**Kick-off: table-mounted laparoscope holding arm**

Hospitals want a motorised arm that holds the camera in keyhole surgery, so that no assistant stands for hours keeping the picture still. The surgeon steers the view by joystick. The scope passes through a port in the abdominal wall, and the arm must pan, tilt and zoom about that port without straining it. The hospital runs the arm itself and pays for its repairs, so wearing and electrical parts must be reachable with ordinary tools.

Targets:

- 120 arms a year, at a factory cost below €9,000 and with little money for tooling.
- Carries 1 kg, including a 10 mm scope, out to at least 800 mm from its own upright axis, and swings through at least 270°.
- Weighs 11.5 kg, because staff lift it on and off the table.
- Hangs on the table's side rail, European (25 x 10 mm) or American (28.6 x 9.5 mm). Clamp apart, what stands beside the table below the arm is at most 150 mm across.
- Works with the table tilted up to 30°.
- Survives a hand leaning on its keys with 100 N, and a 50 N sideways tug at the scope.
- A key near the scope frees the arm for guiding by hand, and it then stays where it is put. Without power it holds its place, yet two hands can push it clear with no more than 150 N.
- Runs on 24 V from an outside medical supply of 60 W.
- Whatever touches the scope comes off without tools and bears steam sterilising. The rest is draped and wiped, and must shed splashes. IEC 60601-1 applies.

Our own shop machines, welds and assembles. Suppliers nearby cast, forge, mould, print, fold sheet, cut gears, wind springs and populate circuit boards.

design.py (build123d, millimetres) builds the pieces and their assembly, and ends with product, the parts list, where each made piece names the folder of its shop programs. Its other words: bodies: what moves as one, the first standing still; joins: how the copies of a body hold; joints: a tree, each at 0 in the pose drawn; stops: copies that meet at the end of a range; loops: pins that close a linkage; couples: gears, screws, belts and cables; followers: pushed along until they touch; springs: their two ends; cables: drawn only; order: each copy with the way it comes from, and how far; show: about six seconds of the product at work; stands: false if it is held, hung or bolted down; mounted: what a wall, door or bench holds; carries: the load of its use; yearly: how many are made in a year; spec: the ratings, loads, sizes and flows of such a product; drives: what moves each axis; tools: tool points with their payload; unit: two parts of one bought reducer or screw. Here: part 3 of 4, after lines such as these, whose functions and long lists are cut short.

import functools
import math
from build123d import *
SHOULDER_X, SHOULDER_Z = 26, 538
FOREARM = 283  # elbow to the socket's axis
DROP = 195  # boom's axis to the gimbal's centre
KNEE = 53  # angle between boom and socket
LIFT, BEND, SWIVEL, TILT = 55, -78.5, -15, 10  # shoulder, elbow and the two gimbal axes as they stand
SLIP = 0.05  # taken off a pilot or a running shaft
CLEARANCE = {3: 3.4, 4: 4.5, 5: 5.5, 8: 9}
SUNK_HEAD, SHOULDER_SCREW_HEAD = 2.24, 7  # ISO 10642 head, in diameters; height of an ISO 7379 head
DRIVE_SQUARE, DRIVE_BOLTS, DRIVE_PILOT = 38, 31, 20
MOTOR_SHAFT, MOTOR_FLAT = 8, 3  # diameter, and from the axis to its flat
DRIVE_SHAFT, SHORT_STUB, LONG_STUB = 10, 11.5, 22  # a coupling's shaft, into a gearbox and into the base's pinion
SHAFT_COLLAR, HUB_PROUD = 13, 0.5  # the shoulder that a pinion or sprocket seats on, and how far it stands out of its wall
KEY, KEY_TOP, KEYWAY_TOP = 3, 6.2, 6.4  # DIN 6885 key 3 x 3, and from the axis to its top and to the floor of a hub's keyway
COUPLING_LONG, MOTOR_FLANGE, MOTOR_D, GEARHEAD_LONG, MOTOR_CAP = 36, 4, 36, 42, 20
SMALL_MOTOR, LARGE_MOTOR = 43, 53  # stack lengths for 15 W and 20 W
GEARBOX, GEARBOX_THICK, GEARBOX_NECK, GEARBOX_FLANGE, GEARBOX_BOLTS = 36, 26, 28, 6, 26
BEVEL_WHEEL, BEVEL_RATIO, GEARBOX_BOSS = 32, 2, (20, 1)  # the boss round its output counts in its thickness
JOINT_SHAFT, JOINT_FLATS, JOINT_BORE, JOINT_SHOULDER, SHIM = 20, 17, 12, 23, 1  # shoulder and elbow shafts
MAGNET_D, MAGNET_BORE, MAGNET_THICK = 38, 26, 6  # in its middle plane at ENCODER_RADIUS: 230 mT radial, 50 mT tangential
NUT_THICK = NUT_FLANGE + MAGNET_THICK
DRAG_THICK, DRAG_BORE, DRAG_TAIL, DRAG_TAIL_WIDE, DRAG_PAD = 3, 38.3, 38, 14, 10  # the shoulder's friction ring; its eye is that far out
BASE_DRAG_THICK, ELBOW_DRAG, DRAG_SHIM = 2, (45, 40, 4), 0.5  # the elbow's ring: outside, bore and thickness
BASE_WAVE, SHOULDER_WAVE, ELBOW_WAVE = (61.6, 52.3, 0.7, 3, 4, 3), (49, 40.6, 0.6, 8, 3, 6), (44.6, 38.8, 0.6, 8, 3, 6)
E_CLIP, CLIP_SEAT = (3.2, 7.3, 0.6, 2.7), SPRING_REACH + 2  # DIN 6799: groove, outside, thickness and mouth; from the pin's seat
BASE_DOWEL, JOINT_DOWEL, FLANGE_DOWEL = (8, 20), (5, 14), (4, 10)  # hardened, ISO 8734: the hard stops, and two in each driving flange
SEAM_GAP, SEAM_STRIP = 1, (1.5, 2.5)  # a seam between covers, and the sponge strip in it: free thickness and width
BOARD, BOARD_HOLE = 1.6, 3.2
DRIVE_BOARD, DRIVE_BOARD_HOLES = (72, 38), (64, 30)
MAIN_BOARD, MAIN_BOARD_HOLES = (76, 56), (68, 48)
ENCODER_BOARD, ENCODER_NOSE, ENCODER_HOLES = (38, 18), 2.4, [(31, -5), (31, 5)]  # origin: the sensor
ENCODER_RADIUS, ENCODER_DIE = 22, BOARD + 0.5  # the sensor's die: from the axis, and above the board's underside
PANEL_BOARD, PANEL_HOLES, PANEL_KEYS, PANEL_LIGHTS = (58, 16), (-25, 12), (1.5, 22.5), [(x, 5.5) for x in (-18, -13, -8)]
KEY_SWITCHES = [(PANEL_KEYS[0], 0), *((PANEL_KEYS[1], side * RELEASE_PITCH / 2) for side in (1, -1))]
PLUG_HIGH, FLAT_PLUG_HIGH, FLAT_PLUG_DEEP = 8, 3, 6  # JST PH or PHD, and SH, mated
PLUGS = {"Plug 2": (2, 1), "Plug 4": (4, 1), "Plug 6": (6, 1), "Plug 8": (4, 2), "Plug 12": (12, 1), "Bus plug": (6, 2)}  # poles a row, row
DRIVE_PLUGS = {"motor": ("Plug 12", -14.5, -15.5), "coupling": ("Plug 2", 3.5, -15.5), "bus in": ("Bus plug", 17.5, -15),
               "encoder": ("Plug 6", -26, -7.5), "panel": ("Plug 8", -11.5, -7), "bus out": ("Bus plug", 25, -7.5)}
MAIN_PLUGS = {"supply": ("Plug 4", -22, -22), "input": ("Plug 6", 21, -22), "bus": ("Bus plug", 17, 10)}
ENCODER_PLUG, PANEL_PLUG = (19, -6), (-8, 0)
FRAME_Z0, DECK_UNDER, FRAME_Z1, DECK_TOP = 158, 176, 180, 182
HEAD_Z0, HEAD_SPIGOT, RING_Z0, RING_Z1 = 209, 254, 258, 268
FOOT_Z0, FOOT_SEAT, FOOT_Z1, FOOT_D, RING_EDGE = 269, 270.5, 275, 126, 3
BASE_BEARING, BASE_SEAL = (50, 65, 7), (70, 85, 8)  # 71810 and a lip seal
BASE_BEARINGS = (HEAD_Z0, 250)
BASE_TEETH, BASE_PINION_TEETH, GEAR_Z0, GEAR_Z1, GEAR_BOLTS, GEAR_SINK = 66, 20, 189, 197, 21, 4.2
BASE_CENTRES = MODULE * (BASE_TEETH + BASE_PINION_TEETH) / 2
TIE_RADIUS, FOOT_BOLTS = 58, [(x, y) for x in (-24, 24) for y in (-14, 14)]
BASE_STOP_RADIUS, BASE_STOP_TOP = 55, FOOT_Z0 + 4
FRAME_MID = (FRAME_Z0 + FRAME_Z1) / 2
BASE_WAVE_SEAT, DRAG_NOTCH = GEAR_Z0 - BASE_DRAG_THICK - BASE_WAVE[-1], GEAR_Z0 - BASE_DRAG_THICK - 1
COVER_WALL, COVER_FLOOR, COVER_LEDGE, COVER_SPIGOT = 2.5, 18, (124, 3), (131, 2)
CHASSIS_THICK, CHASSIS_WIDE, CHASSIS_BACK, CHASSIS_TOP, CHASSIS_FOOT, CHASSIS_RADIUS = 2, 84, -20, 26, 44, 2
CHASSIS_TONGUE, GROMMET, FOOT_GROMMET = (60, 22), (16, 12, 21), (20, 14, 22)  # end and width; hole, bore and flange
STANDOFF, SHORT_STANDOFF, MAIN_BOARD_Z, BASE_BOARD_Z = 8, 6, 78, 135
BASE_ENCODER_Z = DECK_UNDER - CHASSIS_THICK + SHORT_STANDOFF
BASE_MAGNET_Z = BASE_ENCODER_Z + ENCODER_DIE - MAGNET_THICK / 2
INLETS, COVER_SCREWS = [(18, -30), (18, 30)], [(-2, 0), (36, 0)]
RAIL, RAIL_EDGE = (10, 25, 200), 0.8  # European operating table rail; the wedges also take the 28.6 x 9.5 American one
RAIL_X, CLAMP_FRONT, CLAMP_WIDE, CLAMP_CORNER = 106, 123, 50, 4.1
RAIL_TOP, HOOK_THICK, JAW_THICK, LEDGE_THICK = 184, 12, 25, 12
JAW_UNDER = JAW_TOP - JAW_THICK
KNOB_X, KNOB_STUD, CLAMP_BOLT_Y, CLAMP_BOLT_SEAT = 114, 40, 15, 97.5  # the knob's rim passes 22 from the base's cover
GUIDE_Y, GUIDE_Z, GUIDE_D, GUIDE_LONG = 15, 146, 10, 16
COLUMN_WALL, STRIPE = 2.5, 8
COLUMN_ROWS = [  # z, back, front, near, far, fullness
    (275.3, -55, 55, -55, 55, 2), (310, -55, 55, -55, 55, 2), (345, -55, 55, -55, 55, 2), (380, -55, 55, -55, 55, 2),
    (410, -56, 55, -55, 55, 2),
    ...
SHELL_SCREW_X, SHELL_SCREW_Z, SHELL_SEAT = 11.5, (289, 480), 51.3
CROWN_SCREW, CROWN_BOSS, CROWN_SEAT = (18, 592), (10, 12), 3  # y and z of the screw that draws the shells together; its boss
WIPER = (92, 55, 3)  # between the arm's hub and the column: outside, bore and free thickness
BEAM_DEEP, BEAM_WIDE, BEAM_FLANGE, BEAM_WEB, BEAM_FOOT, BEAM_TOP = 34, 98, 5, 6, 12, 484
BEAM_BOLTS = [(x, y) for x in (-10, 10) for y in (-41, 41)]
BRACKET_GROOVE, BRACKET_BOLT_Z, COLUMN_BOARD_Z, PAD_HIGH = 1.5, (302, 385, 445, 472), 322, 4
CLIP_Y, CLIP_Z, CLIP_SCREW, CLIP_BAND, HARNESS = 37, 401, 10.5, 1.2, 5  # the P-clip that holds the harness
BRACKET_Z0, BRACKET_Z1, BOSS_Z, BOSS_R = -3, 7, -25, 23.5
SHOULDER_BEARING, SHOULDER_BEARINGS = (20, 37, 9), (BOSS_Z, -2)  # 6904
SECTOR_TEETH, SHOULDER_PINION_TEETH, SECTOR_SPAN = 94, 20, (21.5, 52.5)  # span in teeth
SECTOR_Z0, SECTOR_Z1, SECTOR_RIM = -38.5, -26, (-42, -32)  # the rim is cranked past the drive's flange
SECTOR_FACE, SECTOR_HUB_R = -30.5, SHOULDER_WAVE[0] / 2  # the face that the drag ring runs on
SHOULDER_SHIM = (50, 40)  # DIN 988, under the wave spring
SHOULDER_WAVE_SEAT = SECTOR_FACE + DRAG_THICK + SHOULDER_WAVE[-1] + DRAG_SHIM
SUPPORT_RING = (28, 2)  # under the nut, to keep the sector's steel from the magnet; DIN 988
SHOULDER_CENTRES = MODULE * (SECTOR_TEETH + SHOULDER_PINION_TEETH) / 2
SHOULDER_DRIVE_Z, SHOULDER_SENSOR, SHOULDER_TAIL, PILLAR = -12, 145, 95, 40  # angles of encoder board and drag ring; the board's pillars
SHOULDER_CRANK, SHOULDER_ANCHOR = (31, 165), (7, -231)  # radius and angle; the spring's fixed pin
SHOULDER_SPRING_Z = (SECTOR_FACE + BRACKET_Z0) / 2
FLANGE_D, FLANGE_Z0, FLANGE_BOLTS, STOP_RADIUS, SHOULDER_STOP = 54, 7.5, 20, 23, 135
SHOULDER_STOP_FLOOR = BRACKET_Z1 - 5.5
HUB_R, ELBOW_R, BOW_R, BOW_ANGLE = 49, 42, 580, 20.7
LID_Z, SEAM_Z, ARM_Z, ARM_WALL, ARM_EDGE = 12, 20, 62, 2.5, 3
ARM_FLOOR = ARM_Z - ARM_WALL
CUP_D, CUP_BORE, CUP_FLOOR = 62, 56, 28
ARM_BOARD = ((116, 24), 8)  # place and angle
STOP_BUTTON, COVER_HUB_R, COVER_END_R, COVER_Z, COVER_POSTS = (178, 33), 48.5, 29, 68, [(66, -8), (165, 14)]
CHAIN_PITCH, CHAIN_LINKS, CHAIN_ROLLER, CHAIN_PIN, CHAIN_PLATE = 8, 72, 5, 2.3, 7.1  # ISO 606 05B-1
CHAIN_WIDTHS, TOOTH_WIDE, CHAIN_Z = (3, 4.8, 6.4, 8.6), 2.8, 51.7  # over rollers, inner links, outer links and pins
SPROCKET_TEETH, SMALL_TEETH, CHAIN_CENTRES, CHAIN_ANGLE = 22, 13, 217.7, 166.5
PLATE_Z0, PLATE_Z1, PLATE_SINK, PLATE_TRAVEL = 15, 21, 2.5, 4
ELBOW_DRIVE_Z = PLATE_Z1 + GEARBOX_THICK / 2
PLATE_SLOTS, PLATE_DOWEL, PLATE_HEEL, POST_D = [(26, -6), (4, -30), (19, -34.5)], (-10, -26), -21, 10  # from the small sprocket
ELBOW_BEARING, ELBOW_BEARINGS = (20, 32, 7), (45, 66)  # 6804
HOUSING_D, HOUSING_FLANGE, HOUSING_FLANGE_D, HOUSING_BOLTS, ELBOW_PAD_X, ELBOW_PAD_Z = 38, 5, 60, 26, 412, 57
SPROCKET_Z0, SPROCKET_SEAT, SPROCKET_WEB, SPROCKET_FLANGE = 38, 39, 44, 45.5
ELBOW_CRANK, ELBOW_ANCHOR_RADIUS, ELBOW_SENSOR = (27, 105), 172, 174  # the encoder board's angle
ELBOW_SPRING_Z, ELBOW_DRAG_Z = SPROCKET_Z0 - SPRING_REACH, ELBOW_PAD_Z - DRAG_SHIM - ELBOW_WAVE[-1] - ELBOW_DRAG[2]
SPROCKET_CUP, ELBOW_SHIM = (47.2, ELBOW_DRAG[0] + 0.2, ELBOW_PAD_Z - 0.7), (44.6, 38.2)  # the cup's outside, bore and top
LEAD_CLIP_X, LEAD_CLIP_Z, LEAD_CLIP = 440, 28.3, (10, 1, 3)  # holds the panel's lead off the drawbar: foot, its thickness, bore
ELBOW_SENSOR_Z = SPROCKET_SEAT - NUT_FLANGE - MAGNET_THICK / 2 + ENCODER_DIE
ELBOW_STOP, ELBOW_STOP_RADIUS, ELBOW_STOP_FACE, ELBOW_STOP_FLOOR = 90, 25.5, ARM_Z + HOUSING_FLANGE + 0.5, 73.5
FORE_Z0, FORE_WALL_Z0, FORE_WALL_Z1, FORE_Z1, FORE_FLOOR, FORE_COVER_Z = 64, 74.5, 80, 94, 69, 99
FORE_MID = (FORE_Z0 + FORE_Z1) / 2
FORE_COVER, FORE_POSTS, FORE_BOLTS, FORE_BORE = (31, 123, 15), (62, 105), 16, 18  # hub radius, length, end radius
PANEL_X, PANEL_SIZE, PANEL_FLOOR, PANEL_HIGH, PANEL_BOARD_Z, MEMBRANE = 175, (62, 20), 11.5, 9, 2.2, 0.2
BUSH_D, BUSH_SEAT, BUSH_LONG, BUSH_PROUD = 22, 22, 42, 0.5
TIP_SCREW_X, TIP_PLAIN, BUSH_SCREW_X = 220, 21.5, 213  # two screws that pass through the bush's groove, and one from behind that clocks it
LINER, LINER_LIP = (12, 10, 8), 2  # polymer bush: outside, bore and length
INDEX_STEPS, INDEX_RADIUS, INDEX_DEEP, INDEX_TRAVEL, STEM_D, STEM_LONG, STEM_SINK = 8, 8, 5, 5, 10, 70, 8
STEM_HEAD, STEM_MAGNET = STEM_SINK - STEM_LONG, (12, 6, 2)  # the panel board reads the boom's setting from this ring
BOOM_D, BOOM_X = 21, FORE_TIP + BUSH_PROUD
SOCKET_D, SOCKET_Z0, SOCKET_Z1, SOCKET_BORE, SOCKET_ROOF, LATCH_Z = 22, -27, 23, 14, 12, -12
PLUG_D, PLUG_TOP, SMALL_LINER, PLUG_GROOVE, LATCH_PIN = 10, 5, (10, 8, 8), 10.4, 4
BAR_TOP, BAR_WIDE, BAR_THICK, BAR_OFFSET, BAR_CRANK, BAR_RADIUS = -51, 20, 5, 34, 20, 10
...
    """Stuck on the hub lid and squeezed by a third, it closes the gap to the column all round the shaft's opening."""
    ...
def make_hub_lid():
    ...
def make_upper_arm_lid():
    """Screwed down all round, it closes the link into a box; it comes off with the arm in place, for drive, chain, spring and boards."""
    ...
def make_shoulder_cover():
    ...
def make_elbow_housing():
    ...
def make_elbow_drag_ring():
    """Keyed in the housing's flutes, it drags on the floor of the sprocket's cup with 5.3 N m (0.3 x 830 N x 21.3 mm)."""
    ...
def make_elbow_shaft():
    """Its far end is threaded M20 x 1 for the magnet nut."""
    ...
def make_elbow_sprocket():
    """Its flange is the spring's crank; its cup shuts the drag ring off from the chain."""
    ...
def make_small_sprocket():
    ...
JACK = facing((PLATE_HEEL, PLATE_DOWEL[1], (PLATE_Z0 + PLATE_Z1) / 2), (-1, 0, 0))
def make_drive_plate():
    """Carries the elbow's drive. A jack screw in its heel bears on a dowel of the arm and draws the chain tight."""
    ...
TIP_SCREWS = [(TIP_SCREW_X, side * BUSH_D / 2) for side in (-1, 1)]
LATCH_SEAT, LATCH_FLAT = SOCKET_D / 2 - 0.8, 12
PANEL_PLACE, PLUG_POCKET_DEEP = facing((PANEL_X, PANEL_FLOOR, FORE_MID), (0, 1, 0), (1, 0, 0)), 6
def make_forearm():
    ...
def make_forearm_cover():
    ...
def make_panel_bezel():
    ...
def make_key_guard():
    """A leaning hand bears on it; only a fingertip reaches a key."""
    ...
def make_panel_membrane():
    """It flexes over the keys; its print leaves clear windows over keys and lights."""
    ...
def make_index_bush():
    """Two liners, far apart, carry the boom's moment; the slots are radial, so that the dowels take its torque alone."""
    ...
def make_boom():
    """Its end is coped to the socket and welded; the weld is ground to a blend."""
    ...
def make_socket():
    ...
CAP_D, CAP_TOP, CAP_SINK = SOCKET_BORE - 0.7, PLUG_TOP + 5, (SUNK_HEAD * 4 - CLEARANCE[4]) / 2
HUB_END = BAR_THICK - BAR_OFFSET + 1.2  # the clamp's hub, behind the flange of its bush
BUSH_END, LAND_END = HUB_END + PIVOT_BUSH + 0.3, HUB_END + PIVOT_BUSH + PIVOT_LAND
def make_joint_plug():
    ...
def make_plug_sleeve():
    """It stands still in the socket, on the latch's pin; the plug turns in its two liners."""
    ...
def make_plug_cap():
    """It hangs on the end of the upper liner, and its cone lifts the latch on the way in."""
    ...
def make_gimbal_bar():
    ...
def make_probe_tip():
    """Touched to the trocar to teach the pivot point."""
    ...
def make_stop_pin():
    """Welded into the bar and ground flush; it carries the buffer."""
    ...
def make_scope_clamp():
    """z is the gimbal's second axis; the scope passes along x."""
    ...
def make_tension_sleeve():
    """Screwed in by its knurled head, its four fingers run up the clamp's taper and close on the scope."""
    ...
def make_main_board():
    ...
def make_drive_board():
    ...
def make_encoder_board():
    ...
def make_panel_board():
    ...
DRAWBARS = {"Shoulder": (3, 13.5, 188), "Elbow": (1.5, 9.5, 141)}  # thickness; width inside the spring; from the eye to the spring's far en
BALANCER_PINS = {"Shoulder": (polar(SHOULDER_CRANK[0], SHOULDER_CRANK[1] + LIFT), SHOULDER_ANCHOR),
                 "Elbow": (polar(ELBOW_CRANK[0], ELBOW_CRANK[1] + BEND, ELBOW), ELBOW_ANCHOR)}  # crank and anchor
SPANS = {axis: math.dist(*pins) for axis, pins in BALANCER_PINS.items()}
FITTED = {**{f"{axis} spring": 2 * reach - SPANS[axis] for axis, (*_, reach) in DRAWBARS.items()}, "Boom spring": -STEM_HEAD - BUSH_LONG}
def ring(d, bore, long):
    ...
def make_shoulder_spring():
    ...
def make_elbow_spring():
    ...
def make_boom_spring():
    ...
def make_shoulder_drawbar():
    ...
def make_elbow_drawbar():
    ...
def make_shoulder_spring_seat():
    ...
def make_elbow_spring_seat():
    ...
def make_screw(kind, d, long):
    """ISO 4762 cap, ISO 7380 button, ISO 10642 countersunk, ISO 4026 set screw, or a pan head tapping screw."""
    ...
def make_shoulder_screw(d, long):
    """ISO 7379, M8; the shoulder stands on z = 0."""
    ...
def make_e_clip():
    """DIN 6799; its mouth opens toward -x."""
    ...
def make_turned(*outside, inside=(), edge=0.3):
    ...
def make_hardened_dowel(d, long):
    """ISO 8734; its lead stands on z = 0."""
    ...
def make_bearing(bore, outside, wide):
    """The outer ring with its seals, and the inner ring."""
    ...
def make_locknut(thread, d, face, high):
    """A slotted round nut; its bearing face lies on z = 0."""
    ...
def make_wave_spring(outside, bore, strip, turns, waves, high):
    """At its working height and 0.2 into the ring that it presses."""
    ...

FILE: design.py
def make_pillar():
    """Hexagon standoff M3; its stud points to -z."""
    with BuildPart() as pillar:
        revolve(turned([(2.4, -6, -5.7, 3), (3, -5.7, -0.75), (2.35, -0.75, 0), (6.5, 0, PILLAR)],
                       [(0, -6, PILLAR - 6), (3, PILLAR - 6, PILLAR)], 0.1), Axis.Z)
        with BuildSketch():
            RegularPolygon(2.75, 6, major_radius=False, rotation=30)
        extrude(amount=PILLAR, both=True, mode=Mode.INTERSECT)
    return pillar.part


def make_lip_seal():
    shaft, bore, wide = BASE_SEAL
    with BuildPart() as seal:
        with BuildSketch(Plane.XZ):
            Polygon((bore / 2, 0), (bore / 2, wide), (shaft / 2 + 1, wide), (shaft / 2 + 1, 4), (shaft / 2 - 0.15, 2), (shaft / 2 + 1, 1),
                    (shaft / 2 + 2.2, 1), (shaft / 2 + 2.2, wide - 2), (bore / 2 - 2, wide - 2), (bore / 2 - 2, 0), align=None)
        revolve(axis=Axis.Z)
    return seal.part


def make_star_knob():
    """DIN 6336, 50 across; the tip of its stud lies on z = 0."""
    with BuildPart() as knob:
        with BuildSketch(Plane.XY.offset(KNOB_STUD + 17)) as star:
            Circle(25)
            with PolarLocations(28, 7):
                Circle(7.5, mode=Mode.SUBTRACT)
            fillet(star.vertices(), 3)
        extrude(amount=17)
        fillet(rim(knob, -1), 2)
        revolve(turned([(10, 0, KNOB_STUD), (18, KNOB_STUD, KNOB_STUD + 18)], edge=1), Axis.Z)
    return knob.part


# ================================================================ bought: drives. z = 0 is the coupling's output face, leads leave toward +x
MOTOR_FACE = -COUPLING_LONG
motor_end = lambda stack: MOTOR_FACE - MOTOR_FLANGE - GEARHEAD_LONG - stack - MOTOR_CAP


def drive_flange(bolt):
    with BuildSketch() as flange:
        RectangleRounded(DRIVE_SQUARE, DRIVE_SQUARE, 3.5)
        with Locations(grid(DRIVE_BOLTS, DRIVE_BOLTS)):
            Circle(bolt / 2, mode=Mode.SUBTRACT)
    return flange.sketch


def shaft_key(z, long):
    with BuildSketch(Plane.YZ) as key:
        with Locations((0, z + long / 2)):
            SlotOverall(long, KEY, rotation=90)
    extrude(key.sketch, KEY_TOP)


def make_gearmotor(stack):
    """Planetary head, brushless motor, and a cap over its brake and encoder."""
    end, head = motor_end(stack), MOTOR_FACE - MOTOR_FLANGE - GEARHEAD_LONG
    with BuildPart() as motor:
        revolve(turned([(MOTOR_D - 4, end, end + MOTOR_CAP), (MOTOR_D, end + MOTOR_CAP, head - 2), (MOTOR_D - 2, head - 2, head),
                        (MOTOR_D, head, MOTOR_FACE - 1), (22, MOTOR_FACE - 1, MOTOR_FACE + 2)]), Axis.Z)
        extrude(on(MOTOR_FACE, drive_flange(CLEARANCE[3])), -MOTOR_FLANGE)
        post(MOTOR_SHAFT + SLIP, MOTOR_FACE - 20, MOTOR_FACE + 2, Mode.SUBTRACT)
        with Locations(facing((0, 0, end + MOTOR_CAP / 2), (1, 0, 0))):
            post(7, 10, MOTOR_D / 2)  # gland of its lead
    return motor.part


def make_gearmotor_shaft():
    with BuildPart() as shaft:
        post(MOTOR_SHAFT, MOTOR_FACE - 20, MOTOR_FACE + 3)
        extrude(on(MOTOR_FACE + 3, flatted(MOTOR_SHAFT, MOTOR_FLAT)), 11)
    return shaft.part


def make_coupling_housing():
    with BuildPart() as housing:
        extrude(drive_flange(CLEARANCE[3]), MOTOR_FACE)
        post(DRIVE_PILOT - SLIP, 0, 2)
        post(22 + SLIP, MOTOR_FACE, MOTOR_FACE + 4, Mode.SUBTRACT)
        post(35, MOTOR_FACE + 4, -10, Mode.SUBTRACT)
        post(SHAFT_COLLAR + SLIP, -10, 2, Mode.SUBTRACT)
    return housing.part


def make_coupling_rotor(stub, collar):
    """Input hub and output shaft, drawn with their face teeth engaged; the hub drives its teeth through friction discs, which slip when overloaded."""
    with BuildPart() as rotor:
        revolve(turned([(34, MOTOR_FACE + 4.1, -22), (31, -22, -20), (34, -20, -10.1), (SHAFT_COLLAR, -10.1, collar),
                        (DRIVE_SHAFT, collar, stub)], edge=0.3), Axis.Z)
        shaft_key(stub - min(stub - 3, 15), min(stub - 3, 15) - 0.5)
        extrude(on(MOTOR_FACE, flatted(MOTOR_SHAFT + 0.02, MOTOR_FLAT + 0.01)), 15, mode=Mode.SUBTRACT)
    return rotor.part


GEARBOX_INPUT = Rot(0, 90, 0) * Pos(0, 0, -GEARBOX_NECK)
BEVEL_PINION, BEVEL_FACE = BEVEL_WHEEL / BEVEL_RATIO, 0.7


def make_gearbox_case():
    """The axes cross at the origin: the input comes from -x, the output leaves along +z."""
    with BuildPart() as case:
        with Locations((GEARBOX / 2, 0)):
            Box(GEARBOX / 2 + GEARBOX_NECK, GEARBOX, GEARBOX_THICK, align=(Align.MAX, Align.CENTER, Align.CENTER))
        fillet(case.edges().filter_by(Axis.Z).group_by(Axis.X)[-1], 3)
        face = GEARBOX_THICK / 2 - GEARBOX_BOSS[1]
        split(bisect_by=Plane.XY.offset(face), keep=Keep.BOTTOM)
        post(GEARBOX_BOSS[0], face, GEARBOX_THICK / 2)
        extrude(GEARBOX_INPUT * drive_flange(0.1), GEARBOX_FLANGE)
        with Locations(GEARBOX_INPUT):
            post(DRIVE_PILOT, 0, 2.5, Mode.SUBTRACT)
            post(BEVEL_PINION + SLIP, 0, GEARBOX_NECK, Mode.SUBTRACT)
        with Locations([GEARBOX_INPUT * Pos(x, y) * FLIP for x, y in grid(DRIVE_BOLTS, DRIVE_BOLTS)]):
            hole(3, GEARBOX_FLANGE)
        post(BEVEL_WHEEL + 0.5, 0, BEVEL_PINION / 2 + 2.05, Mode.SUBTRACT)
        post(DRIVE_SHAFT + SLIP, 2 - GEARBOX_THICK / 2, 0, Mode.SUBTRACT)
        post(SHAFT_COLLAR + SLIP, 0, GEARBOX_THICK / 2, Mode.SUBTRACT)
        with Locations(at(GEARBOX_TAPS, -GEARBOX_THICK / 2, FLIP)):
            hole(4, 8.5)
    return case.part


def make_gearbox_input():
    heel, toe = (GEARBOX_NECK - share * BEVEL_WHEEL / 2 for share in (1, BEVEL_FACE))
    with BuildPart() as gear:
        revolve(turned([(BEVEL_PINION, 2.6, heel - 0.5), (BEVEL_PINION - 0.2, heel - 0.5, heel),
                        (BEVEL_PINION - 0.2, heel, toe, BEVEL_FACE * BEVEL_PINION - 0.2)], edge=0.2), Axis.Z)
        extrude(keyed_bore(0.02), SHORT_STUB + 0.1, mode=Mode.SUBTRACT)
    return gear.part


def make_gearbox_output(long, key):
    heel, toe = (share * BEVEL_PINION / 2 + 0.1 for share in (1, BEVEL_FACE))
    collar = GEARBOX_THICK / 2 + HUB_PROUD
    with BuildPart() as gear:
        revolve(turned([(DRIVE_SHAFT, 2.05 - GEARBOX_THICK / 2, toe), (BEVEL_FACE * BEVEL_WHEEL, toe, heel, BEVEL_WHEEL),
                        (BEVEL_WHEEL, heel, BEVEL_PINION / 2 + 2), (SHAFT_COLLAR, BEVEL_PINION / 2 + 2, collar),
                        (DRIVE_SHAFT, collar, GEARBOX_THICK / 2 + long)], edge=0.2), Axis.Z)
        shaft_key((GEARBOX_THICK + long - key) / 2, key)
    return gear.part


CHAIN_RADII = pitch_radius(SPROCKET_TEETH), pitch_radius(SMALL_TEETH)
CHAIN_WRAP = math.degrees(math.acos((CHAIN_RADII[0] - CHAIN_RADII[1]) / CHAIN_CENTRES))  # where it leaves the sprockets, from their line
CHAIN_RUN = CHAIN_CENTRES * math.sin(math.radians(CHAIN_WRAP)) / CHAIN_PITCH  # these three in pitches
CHAIN_PHASE = (BEND - CHAIN_ANGLE - CHAIN_WRAP) * SPROCKET_TEETH / 360 % 1
CHAIN_TO_SMALL = SPROCKET_TEETH * (1 - CHAIN_WRAP / 180) + CHAIN_RUN
SMALL_SPROCKET_TURN = CHAIN_ANGLE - CHAIN_WRAP + (CHAIN_PHASE - CHAIN_TO_SMALL) % 1 * 360 / SMALL_TEETH

def chain_pin(along):
    """So many pitches along the chain, which starts round the elbow's sprocket at the origin; the small one lies on +x."""
    large, small = CHAIN_RADII
    far, beyond, wrap = (CHAIN_CENTRES, 0), along - CHAIN_TO_SMALL, SMALL_TEETH * CHAIN_WRAP / 180
    if beyond < -CHAIN_RUN:
        return polar(large, CHAIN_WRAP + 360 * along / SPROCKET_TEETH)
    if beyond < 0:
        return polar(-beyond * CHAIN_PITCH, -90 - CHAIN_WRAP, polar(small, -CHAIN_WRAP, far))
    if beyond < wrap:
        return polar(small, 360 * beyond / SMALL_TEETH - CHAIN_WRAP, far)
    return polar((beyond - wrap) * CHAIN_PITCH, 90 + CHAIN_WRAP, polar(small, CHAIN_WRAP, far))


def make_chain():
    """Its connecting link stays on a free run."""
    pins = [chain_pin(CHAIN_PHASE + k) for k in range(CHAIN_LINKS)]
    links = [Pos((Vector(a) + Vector(b)) / 2) * Rot(0, 0, bearing_of(a, b)) for a, b in zip(pins, pins[1:] + pins[:1])]
    rollers, inner, outer, over = (wide / 2 for wide in CHAIN_WIDTHS)
    with BuildPart() as chain:
        for d, z0, z1 in ((CHAIN_ROLLER, 0, rollers), (CHAIN_PIN, outer, over)):
            with Locations(pins):
                post(d, z0, z1)
        for places, z0, z1, high in ((links[::2], rollers, inner, CHAIN_PLATE), (links[1::2], inner, outer, CHAIN_PLATE - 0.5)):
            with BuildSketch(Plane.XY.offset(z0)):
                with Locations(places):
                    SlotCenterToCenter(CHAIN_PITCH, high)
            extrude(amount=z1 - z0)
        mirror(about=Plane.XY)
    return chain.part


# ================================================================ bought: electrics and latches
def make_plug(poles, rows):
    """A keyed JST PH or PHD plug in its socket."""
    deep = 4 + rows / 2
    with BuildPart() as plug:
        Box(2 * poles + 1.9, deep, 6, align=STANDING)
        Box(2 * poles + 0.6, deep - 1.1, PLUG_HIGH, align=STANDING)
        with Locations((0, deep / 2, 2)):
            Box(poles, 1, 4, align=STANDING, mode=Mode.SUBTRACT)
    return plug.part


def make_flat_plug():
    """A keyed six pole JST SH plug in its side entry socket; the lead leaves toward -y."""
    with BuildPart() as plug:
        Box(8, FLAT_PLUG_DEEP - 1.6, FLAT_PLUG_HIGH, align=STANDING)
        with Locations((0, -FLAT_PLUG_DEEP / 4, 0.4)):
            Box(7, FLAT_PLUG_DEEP / 2, FLAT_PLUG_HIGH - 0.6, align=STANDING)
    return plug.part


def make_lit_key():
    with BuildPart() as key:
        Box(6, 6, 3.5, align=STANDING)
        post(3.5, 3.5, 5)
    return key.part


def make_grommet(d, bore, flange, panel):
    return make_turned((flange, -2, 0), (d, 0, panel), (flange, panel, panel + 2), inside=[(bore, -2, panel + 2)])


def make_lead_clip():
    """Drawn closed; its foot lies on z = 0, the lead runs along x."""
    foot, thick, bore = LEAD_CLIP
    with BuildPart() as clip:
        Box(foot, foot, thick, align=STANDING)
        with Locations(facing((0, 0, thick + bore / 2), (1, 0, 0))):
            post(bore + 1.6, -foot / 4, foot / 4)
            post(bore, -foot / 4, foot / 4, Mode.SUBTRACT)
    return clip.part


def make_p_clip():
    """Drawn closed; the cable runs along y, the screw stands on +x."""
    radius = HARNESS / 2 + CLIP_BAND
    with BuildPart() as clip:
        with BuildSketch(Plane.XZ):
            Rectangle(CLIP_SCREW + 5, 2 * CLIP_BAND, align=(Align.MIN, Align.MIN))
            with Locations((0, radius)):
                Circle(radius)
                Circle(HARNESS / 2, mode=Mode.SUBTRACT)
        extrude(amount=5, both=True)
        with Locations((CLIP_SCREW, 0, radius)):
            hole(4.4, radius)
    return clip.part


def make_hex_nut(thread, across, high):
    with BuildPart() as nut:
        with BuildSketch():
            RegularPolygon(across / 2, 6, major_radius=False)
            Circle(thread / 2, mode=Mode.SUBTRACT)
        extrude(amount=high)
    return nut.part


def make_inlet():
    """M12 panel socket; the plug comes from +z."""
    return make_turned((11, -19, -15), (16, -15, 0), (20, 0, 4), inside=[(0, -19, -5), (12, -5, 4)])


def make_stop_body():
    return make_turned((15, -18, -10), (16, -10, 0), (20, 0, 4), inside=[(0, -18, -6), (10.1, -6, 4)])


def make_stop_head():
    with BuildPart() as head:
        post(30, 8, 20)
        fillet(rim(head, -1), 4)
        post(10, -2, 8)
        post(9, 19, 20, Mode.SUBTRACT)  # window of its lamp
        with PolarLocations(15.8, 12):
            post(3.5, 8, 20, Mode.SUBTRACT)  # grip for the twist that frees it
    return head.part


LATCH_TRAVEL, LATCH_REACH = 2.5, LATCH_SEAT - PLUG_GROOVE / 2 - 0.1


def make_latch_body():
    """Miniature index plunger M8 x 0.75; z = 0 is its seat."""
    return make_turned((8, -3, 0), (11, 0, 4), inside=[(LATCH_PIN + SLIP, -3, 0), (6, 0, 3), (LATCH_PIN + SLIP, 3, 4)], edge=0.2)


def make_latch_pin():
    return make_turned((LATCH_PIN, -LATCH_REACH, 0), (5.9, 0, 3 - LATCH_TRAVEL), (LATCH_PIN, 3 - LATCH_TRAVEL, 4), (8, 4, 7), (12, 7, 10),
                       edge=0.15)


PIVOT_LONG, PIVOT_BALL, PIVOT_BALLS = LAND_END + BAR_OFFSET + 5, LAND_END + BAR_OFFSET + 1.2, (-3.3, 3.3)
PIVOT_THREADED = BAR_THICK - 0.3


def make_pivot_pin():
    """Ball lock pin, screwed into the bar after all welding and polishing; z = 0 is the seat of its head, the shank points to -z."""
    head, high, flats = PIVOT_HEAD
    with BuildPart() as pin:
        revolve(turned([(PIVOT_D - SLIP, -PIVOT_LONG, -PIVOT_THREADED), (PIVOT_THREAD[0], -PIVOT_THREADED, 0), (head, 0, high)],
                       [(0, -PIVOT_LONG, -3), (5, -3, -2), (4, -2, 0), (7, 0, high)], 0.4), Axis.Z)
        with Locations([(side * flats, 0, 1) for side in (-1, 1)]):
            Box(flats, head, high, align=STANDING, mode=Mode.SUBTRACT)
        with Locations(facing((0, 0, -PIVOT_BALL), (1, 0, 0))):
            Cylinder(1.5, PIVOT_D + 1, mode=Mode.SUBTRACT)
    return pin.part


def make_ball(d):
    with BuildPart() as ball:
        Sphere(d / 2)
    return ball.part


# ================================================================ what it holds and hangs on
def make_table_rail():
    with BuildPart() as rail:
        Box(RAIL[0], RAIL[2], RAIL[1], align=(Align.MIN, Align.CENTER, Align.MAX))
        chamfer(rail.edges().filter_by(Axis.Y), RAIL_EDGE)
    return rail.part


def make_laparoscope():
    with BuildPart() as scope:
        revolve(turned([(SCOPE_D, -310, 20), (13, 20, 44, 23), (24, 44, 58), (33, 58, 72), (29, 72, 80), (30, 80, 195, 33)], edge=1),
                Axis.Z)
        with Locations((0, 0, 65)):
            Box(44, 9, 9)  # levers that turn the view
        with Locations(Pos(0, 0, 184) * Rot(0, -33, 0)):
            Box(80, 80, 60, align=STANDING, mode=Mode.SUBTRACT)
        post(13, 170, 194)
    return scope.part


# ================================================================ frames
WORLD = Location()
BASE = Rot(0, 0, -90)
SHOULDER = Pos(SHOULDER_X, 0, SHOULDER_Z) * Rot(90, 0, 0)
UPPER = SHOULDER * Rot(0, 0, LIFT)
ELBOW_FIXED = UPPER * Pos(*ELBOW)
FORE = ELBOW_FIXED * Rot(0, 0, BEND)
BOOM_PLACE = FORE * facing((BOOM_X, 0, FORE_MID), (1, 0, 0), (0, 1, 0))
SOCKET_PLACE = FORE * facing((FOREARM, 0, FORE_MID), (*polar(1, 180 - KNEE), 0), (*polar(1, 90 - KNEE), 0))
GIMBAL = SOCKET_PLACE * Rot(0, 0, SWIVEL)
PIVOT = GIMBAL * facing((0, -BAR_OFFSET, -DROP), (0, -1, 0), (1, 0, 0))
CLAMP = GIMBAL * Pos(0, 0, -DROP) * Rot(0, TILT, 0) * Rot(-90, 0, 0)
SCOPE = CLAMP * facing((0, 0, 0), (1, 0, 0), (0, -1, 0))
LATCH = SOCKET_PLACE * facing((0, LATCH_SEAT, LATCH_Z), (0, 1, 0))
PANEL = FORE * PANEL_PLACE
STOP = UPPER * Pos(*STOP_BUTTON, COVER_Z)
CLIP = facing((-BEAM_WEB / 2, CLIP_Y, CLIP_Z), (-1, 0, 0), (0, -1, 0))

SHOULDER_GEARBOX = SHOULDER * facing((-SHOULDER_CENTRES, 0, SHOULDER_DRIVE_Z), (0, 0, -1), (0, 1, 0))
DRIVE_PLATE = UPPER * Pos(*SMALL_SPROCKET_AXIS)
ELBOW_GEARBOX = DRIVE_PLATE * Pos(0, 0, ELBOW_DRIVE_Z)
DRIVES = [BASE * Pos(-BASE_CENTRES, 0, DECK_UNDER) * Rot(0, 0, -90), SHOULDER_GEARBOX * GEARBOX_INPUT,
          ELBOW_GEARBOX * GEARBOX_INPUT * Rot(0, 0, -90)]
pinion_turn = lambda mesh, wheel, teeth, small: mesh + 180 + (180 + ((mesh - wheel) % (360 / teeth)) * teeth) / small
BASE_PINION = Pos(0, BASE_CENTRES, DECK_TOP + HUB_PROUD) * Rot(0, 0, pinion_turn(90, -90, BASE_TEETH, BASE_PINION_TEETH))
SHOULDER_OUTPUT = SHOULDER * Pos(-SHOULDER_CENTRES, 0, SHOULDER_DRIVE_Z) * Rot(0, 0,
        pinion_turn(180, LIFT, SECTOR_TEETH, SHOULDER_PINION_TEETH)) * FLIP
SHOULDER_PINION = SHOULDER_OUTPUT * Pos(0, 0, GEARBOX_THICK / 2 + HUB_PROUD)
SMALL_SPROCKET_PLACE = DRIVE_PLATE * Rot(0, 0, SMALL_SPROCKET_TURN)
ELBOW_OUTPUT = SMALL_SPROCKET_PLACE * Pos(0, 0, ELBOW_DRIVE_Z)
ROTORS = [BASE_PINION * Pos(0, 0, DECK_UNDER - BASE_PINION.position.Z), *DRIVES[1:]]

CHASSIS_FACE = CHASSIS_BACK + STANDOFF
MAIN_BOARD_PLACE = BASE * facing((CHASSIS_FACE, 0, MAIN_BOARD_Z), (1, 0, 0), (0, 1, 0))
DRIVE_BOARDS = [BASE * facing((CHASSIS_FACE, 0, BASE_BOARD_Z), (1, 0, 0), (0, 1, 0)),
                facing((-BEAM_WEB / 2 - PAD_HIGH, 0, COLUMN_BOARD_Z), (-1, 0, 0), (0, 1, 0)),
                UPPER * Pos(*ARM_BOARD[0], ARM_FLOOR - PAD_HIGH) * Rot(0, 0, ARM_BOARD[1]) * FLIP * Rot(0, 0, 180)]
ENCODER_BOARDS = [BASE * Pos(ENCODER_RADIUS, 0, BASE_ENCODER_Z),
                  SHOULDER * Rot(0, 0, SHOULDER_SENSOR) * Pos(ENCODER_RADIUS, 0, BRACKET_Z0 - PILLAR) * FLIP,
                  ELBOW_FIXED * Rot(0, 0, ELBOW_SENSOR) * Pos(ENCODER_RADIUS, 0, ELBOW_SENSOR_Z) * FLIP]
MAGNET_NUTS = [UPPER * Pos(0, 0, SHOULDER_NUT_SEAT), FORE * Pos(0, 0, SPROCKET_SEAT)]
DRAG_RINGS = [SHOULDER * Pos(0, 0, SECTOR_FACE) * Rot(0, 0, SHOULDER_TAIL), ELBOW_FIXED * Pos(0, 0, ELBOW_DRAG_Z)]
DRAG_SHIMS = [SHOULDER * Pos(0, 0, SHOULDER_WAVE_SEAT - DRAG_SHIM), ELBOW_FIXED * Pos(0, 0, ELBOW_PAD_Z - DRAG_SHIM)]
STRIPE_SEALS = [Pos(side * (STRIPE + SEAM_STRIP[0]) / 2, near * (COLUMN_ROWS[0][4] - COLUMN_WALL / 2 - 0.2), COLUMN_ROWS[0][0])
                for side in (1, -1) for near in (-1, 1)]
LEAD_CLIP_FOOT = on_arc(LEAD_CLIP_X, BELLY_CENTRE, BOW_R + ARM_WALL)
LEAD_CLIP_PLACE = UPPER * Pos(*LEAD_CLIP_FOOT, LEAD_CLIP_Z) * Rot(0, 0, bearing_of(BELLY_CENTRE, LEAD_CLIP_FOOT) - 90) * Rot(-90, 0, 0)
STOP_PIN_PLACE = GIMBAL * facing((0, BAR_THICK - BAR_OFFSET, BUFFER_RISE - DROP), (0, 1, 0))
PANEL_BOARD_PLACE = PANEL * Pos(0, 0, PANEL_BOARD_Z)
PANEL_PLUG_PLACE = PANEL_BOARD_PLACE * Pos(*PANEL_PLUG) * FLIP * Rot(0, 0, -90)


def drawbar_eyes(axis, frame, z):
    """At the crank and at the anchor, each with x toward the other and its bar on +z."""
    crank, anchor = BALANCER_PINS[axis]
    first = frame * Pos(*crank, z) * Rot(0, 0, bearing_of(crank, anchor))
    return first, first * Pos(SPANS[axis], 0) * Rot(0, 180, 0)


EYES = {"Shoulder": drawbar_eyes("Shoulder", SHOULDER, SHOULDER_SPRING_Z), "Elbow": drawbar_eyes("Elbow", UPPER, ELBOW_SPRING_Z)}
SEATS = {axis: [eye * facing((reach, 0, 0), (1, 0, 0), (0, 1, 0)) for eye in EYES[axis]] for axis, (*_, reach) in DRAWBARS.items()}
SPRING_PINS = [UPPER * Pos(*polar(*SHOULDER_CRANK), SECTOR_FACE), SHOULDER * Pos(*SHOULDER_ANCHOR, BRACKET_Z0) * FLIP,
               FORE * Pos(*polar(*ELBOW_CRANK), SPROCKET_Z0) * FLIP, UPPER * Pos(*ELBOW_ANCHOR, SPROCKET_Z0) * FLIP]


def plugs(name):
    """Every socket of that kind: on the three drive boards, then on the main board."""
    return [place * Pos(x, y, BOARD) for place, table in (*((b, DRIVE_PLUGS) for b in DRIVE_BOARDS), (MAIN_BOARD_PLACE, MAIN_PLUGS))
            for kind, x, y in table.values() if kind == name]


SCREWS = {  # standard, diameter, length
    "Tie screw": ("ISO4762", 5, 85), "Drive screw": ("ISO4762", 3, 45), "Gear screw": ("ISO4762", 4, 10), "Foot screw": ("ISO4762", 5, 10),
    "Frame screw": ("ISO10642", 5, 12),
    "Bracket screw": ("ISO10642", 5, 16), "Board screw": ("ISO7380", 3, 6), "Plate screw": ("ISO7380", 4, 8),
    "Clamp screw": ("ISO4762", 8, 20), "Shell screw": ("ISO7380", 3, 8),
    "Gearbox screw": ("ISO10642", 4, 12), "Arm screw": ("ISO4762", 5, 16), "Lid screw": ("ISO10642", 3, 16),
    "Housing screw": ("ISO10642", 3, 10), "Forearm screw": ("ISO4762", 3, 10),
    "Bush screw": ("ISO10642", 4, 8), "Cover screw": ("ISO10642", 3, 10), "Panel screw": ("TAPPING", 2.2, 6.5),
    "Set screw": ("ISO4026", 3, 3), "Jack screw": ("ISO4026", 3, 10), "Slot screw": ("ISO7380", 4, 12), "Tip screw": ("ISO10642", 3, 30),
    "Plug screw": ("ISO10642", 4, 12)}

if __name__ == "__main__":
    screw = {name: make_screw(*size) for name, size in SCREWS.items()}
    base_outer, base_inner = make_bearing(*BASE_BEARING)
    shoulder_outer, shoulder_inner = make_bearing(*SHOULDER_BEARING)
    elbow_outer, elbow_inner = make_bearing(*ELBOW_BEARING)
    magnet, shim = ring(MAGNET_D, MAGNET_BORE, MAGNET_THICK), ring(JOINT_SHOULDER, JOINT_SHAFT + SLIP, SHIM)
    magnet_nut, insert = make_magnet_nut(), make_turned((4, -6, 0), inside=[(3, -6, 0)], edge=0.05)
    small_motor, motor_shaft = make_gearmotor(SMALL_MOTOR), make_gearmotor_shaft()
    coupling, coupling_rotor = make_coupling_housing(), make_coupling_rotor(SHORT_STUB, 2)
    gearbox, gearbox_input, spring_pin, pillar = make_gearbox_case(), make_gearbox_input(), make_spring_pin(), make_pillar()
    drive_board, encoder_board, flat_plug, lit_key = make_drive_board(), make_encoder_board(), make_flat_plug(), make_lit_key()
    plug = {name: make_plug(*size) for name, size in PLUGS.items()}
    (ledge_seal, crown_seal), stripe_seal = make_seam_seals(), make_stripe_seal()
    standoff, short_standoff = (make_turned((4.2, 0, high), inside=[(3, 0, high)], edge=0.05) for high in (STANDOFF, SHORT_STANDOFF))
    clinch_nut = make_turned((5.4, -0.9, 0), (7.9, 0, 2), inside=[(4, -0.9, 2)], edge=0.05)
    inlet, inlet_nut, guide = make_inlet(), make_hex_nut(16, 19, 3), make_shoulder_screw(GUIDE_D, GUIDE_LONG)
    stop_dowel, flange_dowel, dowel = make_hardened_dowel(*JOINT_DOWEL), make_hardened_dowel(*FLANGE_DOWEL), make_turned((3, 0, 10))
    liner, ball, e_clip = ring(*LINER), make_ball(2.9), make_e_clip()
    shoulder_drawbar, shoulder_seat = make_shoulder_drawbar(), make_shoulder_spring_seat()
    elbow_drawbar, elbow_seat = make_elbow_drawbar(), make_elbow_spring_seat()
    boards = [(MAIN_BOARD_PLACE, grid(*MAIN_BOARD_HOLES)), *((b, grid(*DRIVE_BOARD_HOLES)) for b in DRIVE_BOARDS),
              *((b, ENCODER_HOLES) for b in ENCODER_BOARDS)]
    board_screws = [place * Pos(x, y, BOARD) for place, holes in boards for x, y in holes]
    set_screw = lambda place, z: place * facing((0, -DRIVE_SHAFT / 2 - SCREWS["Set screw"][2], z), (0, -1, 0))
    assembly = Compound(children=[
        BASE * make_base_frame(),  # Base frame-1
        WORLD * make_collar(),  # Collar-1
        BASE * make_bearing_head(),  # Bearing head-1
        *[Pos(0, 0, z) * base_outer for z in BASE_BEARINGS],  # Base bearing outer
        *[Pos(0, 0, z) * base_inner for z in BASE_BEARINGS],  # Base bearing inner
        Pos(0, 0, RING_Z1 - BASE_SEAL[2]) * make_lip_seal(),  # Lip seal-1
        WORLD * make_base_shaft(),  # Base shaft-1
        Pos(0, 0, HEAD_Z0 + BASE_BEARING[2]) * ring(54, BASE_BEARING[0] + SLIP, BASE_BEARINGS[1] - HEAD_Z0 - BASE_BEARING[2]),  # Base spacer-1
        Pos(0, 0, HEAD_Z0) * make_locknut(BASE_BEARING[0], 64, 54, 10),  # Base locknut-1
        BASE * make_base_gear(),  # Base gear-1
        BASE_PINION * make_base_pinion(),  # Base pinion-1
        BASE * Pos(0, 0, BASE_WAVE_SEAT) * Rot(0, 0, 45) * make_wave_spring(*BASE_WAVE),  # Base wave spring-1
        BASE * Pos(0, 0, GEAR_Z0 - BASE_DRAG_THICK) * make_base_drag_ring(),  # Base drag ring-1
        BASE * make_board_chassis(),  # Board chassis-1
        BASE * make_base_cover(),  # Base cover-1
        BASE * Pos(0, 0, COVER_FLOOR - CHASSIS_THICK) * make_base_floor(),  # Base floor-1
        *[BASE * facing((CHASSIS_BACK, y, z), (1, 0, 0)) * standoff for y, z in CHASSIS_STANDOFFS],  # Standoff
        *[BASE * p * short_standoff for p in at(ENCODER_STANDOFFS, DECK_UNDER - CHASSIS_THICK)],  # Short standoff
        *[SHOULDER * p * pillar for p in at(sensor_screws(SHOULDER_SENSOR), BRACKET_Z0, FLIP)],  # Pillar
        Pos(0, 0, DECK_UNDER - CHASSIS_THICK) * make_grommet(*GROMMET, CHASSIS_THICK),  # Grommet-1
        Pos(0, 0, FOOT_SEAT) * make_grommet(*FOOT_GROMMET, FOOT_Z1 - FOOT_SEAT),  # Foot grommet-1
        LEAD_CLIP_PLACE * make_lead_clip(),  # Lead clip-1
        CLIP * make_p_clip(),  # Harness clip-1
        *[BASE * p * clinch_nut for p in at(COVER_SCREWS, COVER_FLOOR + CHASSIS_THICK)],  # Clinch nut
        BASE * Pos(*INLETS[0], COVER_FLOOR) * FLIP * inlet,  # Supply socket-1
        BASE * Pos(*INLETS[1], COVER_FLOOR) * FLIP * inlet,  # Input socket-1
        *[BASE * p * inlet_nut for p in at(INLETS, COVER_FLOOR + CHASSIS_THICK)],  # Inlet nut
        WORLD * make_clamp_body(),  # Clamp body-1
        WORLD * make_clamp_jaw(),  # Clamp jaw-1
        *[p * guide for p in GUIDES],  # Guide screw
        Pos(KNOB_X, 0, JAW_UNDER) * FLIP * make_star_knob(),  # Star knob-1
        Pos(RAIL_X, 0, RAIL_TOP) * make_table_rail(),  # Table rail-1
        WORLD * make_column_foot(),  # Column foot-1
        WORLD * make_column_frame(),  # Column frame-1
        WORLD * make_column_front_shell(),  # Column front shell-1
        WORLD * make_column_back_shell(),  # Column back shell-1
        WORLD * crown_seal,  # Crown seal-1
        WORLD * ledge_seal,  # Ledge seal-1
        *[p * stripe_seal for p in STRIPE_SEALS],  # Stripe seal
        SHOULDER * make_shoulder_bracket(),  # Shoulder bracket-1
        *[SHOULDER * Pos(0, 0, z) * shoulder_outer for z in SHOULDER_BEARINGS],  # Shoulder bearing outer
        *[UPPER * Pos(0, 0, z) * shoulder_inner for z in SHOULDER_BEARINGS],  # Shoulder bearing inner
        UPPER * make_shoulder_shaft(),  # Shoulder shaft-1
        UPPER * make_sector_gear(),  # Sector gear-1
        SHOULDER_PINION * make_shoulder_pinion(),  # Shoulder pinion-1
        SEATS["Shoulder"][0] * FLIP * make_shoulder_spring(),  # Shoulder spring-1
        *[eye * Pos(0, 0, SLIP) * shoulder_drawbar for eye in EYES["Shoulder"]],  # Shoulder drawbar
        *[p * shoulder_seat for p in SEATS["Shoulder"]],  # Shoulder spring seat
        UPPER * make_upper_arm(),  # Upper arm-1
        UPPER * make_hub_lid(),  # Hub lid-1
        UPPER * make_upper_arm_lid(),  # Upper arm lid-1
        UPPER * make_lid_seal(),  # Lid seal-1
        UPPER * Pos(0, 0, LID_Z - WIPER[2]) * make_wiper(),  # Wiper-1
        UPPER * make_shoulder_cover(),  # Shoulder cover-1
        STOP * make_stop_body(),  # Stop button body-1
        STOP * make_stop_head(),  # Stop button head-1
        STOP * Pos(0, 0, -COVER_WALL - 3.5) * make_turned((20, 0, 3.5), inside=[(16, 0, 3.5)]),  # Stop button nut-1
        DRIVE_PLATE * make_drive_plate(),  # Drive plate-1
        SMALL_SPROCKET_PLACE * make_small_sprocket(),  # Small sprocket-1
        ELBOW_FIXED * Pos(0, 0, CHAIN_Z) * Rot(0, 0, CHAIN_ANGLE) * make_chain(),  # Chain-1
        ELBOW_FIXED * make_elbow_housing(),  # Elbow housing-1
        *[ELBOW_FIXED * Pos(0, 0, z) * elbow_outer for z in ELBOW_BEARINGS],  # Elbow bearing outer
        *[FORE * Pos(0, 0, z) * elbow_inner for z in ELBOW_BEARINGS],  # Elbow bearing inner
        FORE * make_elbow_shaft(),  # Elbow shaft-1
        FORE * make_elbow_sprocket(),  # Elbow sprocket-1
        SEATS["Elbow"][0] * FLIP * make_elbow_spring(),  # Elbow spring-1
        *[eye * Pos(0, 0, SLIP) * elbow_drawbar for eye in EYES["Elbow"]],  # Elbow drawbar
        *[p * elbow_seat for p in SEATS["Elbow"]],  # Elbow spring seat
        FORE * make_forearm(),  # Forearm-1
        FORE * make_forearm_cover(),  # Forearm cover-1
        PANEL * make_panel_bezel(),  # Panel bezel-1
        PANEL * Pos(0, 0, PANEL_HIGH) * make_panel_membrane(),  # Panel membrane-1
        PANEL * Pos(0, 0, PANEL_HIGH + MEMBRANE) * make_key_guard(),  # Key guard-1
        BOOM_PLACE * make_index_bush(),  # Index bush-1
        *[BOOM_PLACE * Pos(0, 0, z) * liner for z in (LINER_LIP - BUSH_LONG, -INDEX_DEEP - LINER[2])],  # Boom bush
        BOOM_PLACE * make_boom(),  # Boom-1
        BOOM_PLACE * Pos(0, 0, STEM_SINK) * FLIP * make_shoulder_screw(STEM_D, STEM_LONG),  # Boom stem-1
        BOOM_PLACE * Pos(0, 0, STEM_HEAD - SHOULDER_SCREW_HEAD) * FLIP * ring(*STEM_MAGNET),  # Stem magnet-1
        BOOM_PLACE * Pos(0, 0, STEM_HEAD) * ring(12.5, STEM_D + 0.1, FITTED["Boom spring"] - INDEX_TRAVEL),  # Stop sleeve-1
        BOOM_PLACE * Pos(0, 0, STEM_HEAD) * make_boom_spring(),  # Boom spring-1
        SOCKET_PLACE * make_socket(),  # Socket-1
        SOCKET_PLACE * make_plug_sleeve(),  # Plug sleeve-1
        SOCKET_PLACE * Pos(0, 0, SOCKET_Z0) * liner,  # Plug bush-1
        SOCKET_PLACE * Pos(0, 0, PLUG_TOP - SMALL_LINER[2]) * ring(*SMALL_LINER),  # Small plug bush-1
        LATCH * make_latch_body(),  # Latch body-1
        LATCH * make_latch_pin(),  # Latch pin-1
        GIMBAL * make_joint_plug(),  # Joint plug-1
        GIMBAL * make_plug_cap(),  # Plug cap-1

        GIMBAL * make_gimbal_bar(),  # Gimbal bar-1
        STOP_PIN_PLACE * make_stop_pin(),  # Stop pin-1
        STOP_PIN_PLACE * ring(*BUFFER),  # Stop buffer-1
        GIMBAL * facing((0, BAR_THICK - BAR_OFFSET, -DROP - PROBE_DROP), (0, 1, 0)) * make_probe_tip(),  # Probe tip-1
        PIVOT * make_pivot_pin(),  # Pivot pin-1
        PIVOT * make_turned((4.9, -2.9, -2), (3.9, -2, 1.5), (6.9, 1.5, 5), edge=0.8),  # Pivot button-1
        *[PIVOT * Pos(x, 0, -PIVOT_BALL) * ball for x in PIVOT_BALLS],  # Pivot ball
        CLAMP * make_scope_clamp(),  # Scope clamp-1
        CLAMP * Pos(0, 0, HUB_END) * make_turned((15, -1, 0), (PIVOT_D + 2, 0, PIVOT_BUSH), inside=[(PIVOT_D, -1, PIVOT_BUSH)], edge=0.05),  # Pivot bush-1
        SCOPE * make_tension_sleeve(),  # Tension sleeve-1
        SCOPE * make_laparoscope(),  # Laparoscope-1
        DRIVES[0] * small_motor,  # Base gearmotor-1
        DRIVES[2] * small_motor,  # Gearmotor-1
        DRIVES[1] * make_gearmotor(LARGE_MOTOR),  # Shoulder gearmotor-1
        ROTORS[0] * motor_shaft,  # Base gearmotor shaft-1
        ROTORS[2] * motor_shaft,  # Gearmotor shaft-1
        ROTORS[1] * motor_shaft,  # Shoulder gearmotor shaft-1
        *[p * coupling for p in DRIVES],  # Coupling housing
        ROTORS[0] * make_coupling_rotor(LONG_STUB, DECK_TOP + HUB_PROUD - DECK_UNDER),  # Coupling long rotor-1
        *[p * coupling_rotor for p in ROTORS[1:]],  # Coupling rotor
        *[p * gearbox for p in (SHOULDER_GEARBOX, ELBOW_GEARBOX)],  # Gearbox case
        *[p * gearbox_input for p in ROTORS[1:]],  # Gearbox input
        SHOULDER_OUTPUT * make_gearbox_output(17.5, 14),  # Gearbox long output-1
        ELBOW_OUTPUT * make_gearbox_output(SHORT_STUB, 9),  # Gearbox short output-1
        *[p * magnet for p in (Pos(0, 0, BASE_MAGNET_Z), *(nut * Pos(0, 0, -NUT_THICK) for nut in MAGNET_NUTS))],  # Ring magnet
        *[p * shim for p in (UPPER * Pos(0, 0, SECTOR_Z1), FORE * Pos(0, 0, SPROCKET_WEB))],  # Shim ring
        MAGNET_NUTS[0] * ring(SUPPORT_RING[0], JOINT_SHAFT + SLIP, SUPPORT_RING[1]),  # Support ring-1
        *[p * magnet_nut for p in MAGNET_NUTS],  # Magnet nut
        DRAG_RINGS[0] * make_drag_ring(),  # Drag ring-1
        DRAG_RINGS[1] * make_elbow_drag_ring(),  # Elbow drag ring-1
        DRAG_SHIMS[0] * FLIP * make_wave_spring(*SHOULDER_WAVE),  # Wave spring-1
        DRAG_SHIMS[1] * FLIP * make_wave_spring(*ELBOW_WAVE),  # Elbow wave spring-1
        DRAG_SHIMS[0] * ring(*SHOULDER_SHIM, DRAG_SHIM),  # Drag shim-1
        DRAG_SHIMS[1] * ring(*ELBOW_SHIM, DRAG_SHIM),  # Elbow drag shim-1
        *[p * ring(JOINT_SHOULDER, JOINT_SHAFT + SLIP, 14) for p in (UPPER * Pos(0, 0, BOSS_Z + SHOULDER_BEARING[2]), FORE * Pos(0, 0, ELBOW_BEARINGS[0] + ELBOW_BEARING[2]))],  # Bearing spacer
        *[p * spring_pin for p in SPRING_PINS],  # Spring pin
        *[p * Pos(0, 0, CLIP_SEAT) * e_clip for p in SPRING_PINS],  # E-clip
        BASE * Pos(BASE_STOP_RADIUS, 0, BASE_STOP_TOP - 0.5 - BASE_DOWEL[1]) * make_hardened_dowel(*BASE_DOWEL),  # Base stop dowel-1
        UPPER * Pos(*polar(STOP_RADIUS, SHOULDER_STOP), SHOULDER_STOP_FLOOR + 0.5 + JOINT_DOWEL[1]) * FLIP * stop_dowel,  # Stop dowel-1
        ELBOW_FIXED * Pos(*polar(ELBOW_STOP_RADIUS, ELBOW_STOP), ELBOW_STOP_FLOOR - 0.5 - JOINT_DOWEL[1]) * stop_dowel,  # Stop dowel-2
        DRAG_RINGS[0] * Pos(DRAG_TAIL, 0, 0.3 + JOINT_DOWEL[1]) * FLIP * stop_dowel,  # Stop dowel-3
        UPPER * Pos(*JACK_DOWEL, PLATE_Z0 + 1 + JOINT_DOWEL[1]) * FLIP * stop_dowel,  # Stop dowel-4
        *[UPPER * p * stop_dowel for p in at(SHOULDER_DOWELS, SEAM_Z - JOINT_DOWEL[1] / 2)],  # Shoulder dowel
        *[p * flange_dowel for p in at(circle_of(GEAR_BOLTS, 2, 0), GEAR_Z1 + FLANGE_DOWEL[1] / 2, FLIP)],  # Flange dowel
        *[FORE * p * flange_dowel for p in at(FORE_DOWELS, FORE_WALL_Z1 - FLANGE_DOWEL[1] / 2)],  # Flange dowel
        *[p * dowel for p in (*(UPPER * q for q in at(LID_DOWELS, SEAM_Z - 3.5)), *(BOOM_PLACE * q for q in at(circle_of(INDEX_RADIUS, 2, 0), -4)))],  # Dowel
        MAIN_BOARD_PLACE * make_main_board(),  # Main board-1
        *[p * drive_board for p in DRIVE_BOARDS],  # Drive board
        *[p * encoder_board for p in ENCODER_BOARDS],  # Encoder board
        PANEL_BOARD_PLACE * make_panel_board(),  # Panel board-1
        *[p * plug["Plug 2"] for p in plugs("Plug 2")],  # Plug 2
        *[p * plug["Plug 4"] for p in plugs("Plug 4")],  # Plug 4
        *[p * plug["Plug 6"] for p in plugs("Plug 6")],  # Plug 6
        *[p * plug["Plug 8"] for p in plugs("Plug 8")],  # Plug 8
        *[p * plug["Plug 12"] for p in plugs("Plug 12")],  # Plug 12
        *[p * plug["Bus plug"] for p in plugs("Bus plug")],  # Bus plug
        *[p * flat_plug for p in (*(b * Pos(*ENCODER_PLUG, BOARD) for b in ENCODER_BOARDS), PANEL_PLUG_PLACE)],  # Flat plug
        *[PANEL_BOARD_PLACE * p * lit_key for p in at(KEY_SWITCHES, BOARD)],  # Lit key
        *[BASE * p * screw["Tie screw"] for p in at(circle_of(TIE_RADIUS), DECK_UNDER, FLIP)],  # Tie screw
        *[d * p * screw["Drive screw"] for d in DRIVES for p in at(grid(DRIVE_BOLTS, DRIVE_BOLTS), MOTOR_FACE - MOTOR_FLANGE, FLIP)],  # Drive screw
        *[p * screw["Gear screw"] for p in at(circle_of(GEAR_BOLTS), GEAR_Z0 + GEAR_SINK, FLIP)],  # Gear screw
        *[p * screw["Foot screw"] for p in at(FOOT_BOLTS, FOOT_Z1)],  # Foot screw
        *[p * screw["Frame screw"] for p in at(BEAM_BOLTS, FOOT_Z0, FLIP)],  # Frame screw
        *[facing((-BEAM_WEB / 2, BRACKET_Y, z), (-1, 0, 0)) * screw["Bracket screw"] for z in BRACKET_BOLT_Z],  # Bracket screw
        *[p * screw["Board screw"] for p in board_screws],  # Board screw
        *[BASE * p * screw["Plate screw"] for p in at(INLETS, DECK_UNDER - CHASSIS_THICK, FLIP) + at(COVER_SCREWS, COVER_FLOOR - CHASSIS_THICK, FLIP)],  # Plate screw
        *[UPPER * p * screw["Slot screw"] for p in at(PLATE_POSTS, PLATE_Z0 + PLATE_SINK, FLIP)],  # Slot screw
        DRIVE_PLATE * JACK * Pos(0, 0, PLATE_HEEL - PLATE_DOWEL[0] + JOINT_DOWEL[0] / 2 + SCREWS["Jack screw"][2]) * screw["Jack screw"],  # Jack screw-1
        CLIP * Pos(CLIP_SCREW, 0, 2 * CLIP_BAND) * screw["Plate screw"],  # Plate screw-5
        *[facing((CLAMP_BOLT_SEAT, y, FRAME_MID), (1, 0, 0)) * screw["Clamp screw"] for y in (-CLAMP_BOLT_Y, CLAMP_BOLT_Y)],  # Clamp screw
        *[facing((x, near * SHELL_SEAT, z), (0, near, 0)) * screw["Shell screw"] for x, near, z in SHELL_SCREWS],  # Shell screw
        CROWN * Pos(0, 0, CROWN_SEAT) * screw["Shell screw"],  # Shell screw-9
        *[SHOULDER * Pos(x - SHOULDER_CENTRES, y, BRACKET_Z1) * screw["Gearbox screw"] for x, y in GEARBOX_TAPS],  # Gearbox screw
        *[DRIVE_PLATE * p * screw["Gearbox screw"] for p in at(GEARBOX_TAPS, PLATE_Z0, FLIP)],  # Gearbox screw
        *[UPPER * p * screw["Arm screw"] for p in at(circle_of(FLANGE_BOLTS, start=0), CUP_FLOOR)],  # Arm screw
        *[UPPER * p * screw["Lid screw"] for p in at(LID_SCREWS, LID_Z, FLIP)],  # Lid screw
        *[ELBOW_FIXED * p * screw["Housing screw"] for p in at(HOUSING_SCREWS, ARM_Z + HOUSING_FLANGE)],  # Housing screw
        *[FORE * p * screw["Forearm screw"] for p in at(circle_of(FORE_BOLTS), ELBOW_SHAFT_Z1)],  # Forearm screw
        FORE * Pos(BUSH_SCREW_X, 0, FORE_Z0) * FLIP * screw["Bush screw"],  # Bush screw-1
        *[FORE * p * screw["Tip screw"] for p in at(TIP_SCREWS, FORE_Z1)],  # Tip screw
        GIMBAL * Pos(0, 0, CAP_TOP) * screw["Plug screw"],  # Plug screw-1
        *[UPPER * p * screw["Cover screw"] for p in at(COVER_POSTS, LID_Z, FLIP)],  # Cover screw
        *[FORE * Pos(x, 0, FORE_Z0) * FLIP * screw["Cover screw"] for x in FORE_POSTS],  # Cover screw
        *[UPPER * p * insert for p in at(COVER_POSTS, LID_Z + ARM_WALL, FLIP)],  # Insert
        *[FORE * Pos(x, 0, FORE_FLOOR) * FLIP * insert for x in FORE_POSTS],  # Insert
        CROWN * insert,  # Insert-5
        *[PANEL_BOARD_PLACE * Pos(x, 0) * FLIP * screw["Panel screw"] for x in PANEL_HOLES],  # Panel screw
        *[p * screw["Set screw"] for p in (set_screw(BASE_PINION, PINION_HUB / 2), set_screw(SHOULDER_PINION, PINION_HUB / 2), set_screw(SMALL_SPROCKET_PLACE, SMALL_SET_SCREW))],  # Set screw
    ])


# ================================================================ product
def spot(frame, *point):
    return [round(v, 3) for v in (frame * Pos(*point)).position]


def way(frame, *direction):
    return [round(v, 6) for v in (frame * Pos(*direction)).position - frame.position]


def copies(name, *numbers):
    """Copies by number, or from the first of a pair to the second."""
    return [f"{name}-{k}" for n in numbers for k in (range(n[0], n[1] + 1) if isinstance(n, tuple) else (n,))]


def one(*names):
    return [f"{name}-1" for name in names]


def thread(male, d, pitch, start, end):
    """From one point to another, or along z."""
    start, end = ([0, 0, p] if isinstance(p, (int, float)) else list(p) for p in (start, end))
    return {"male": male, "d": d, "pitch": pitch, "from": start, "to": end}
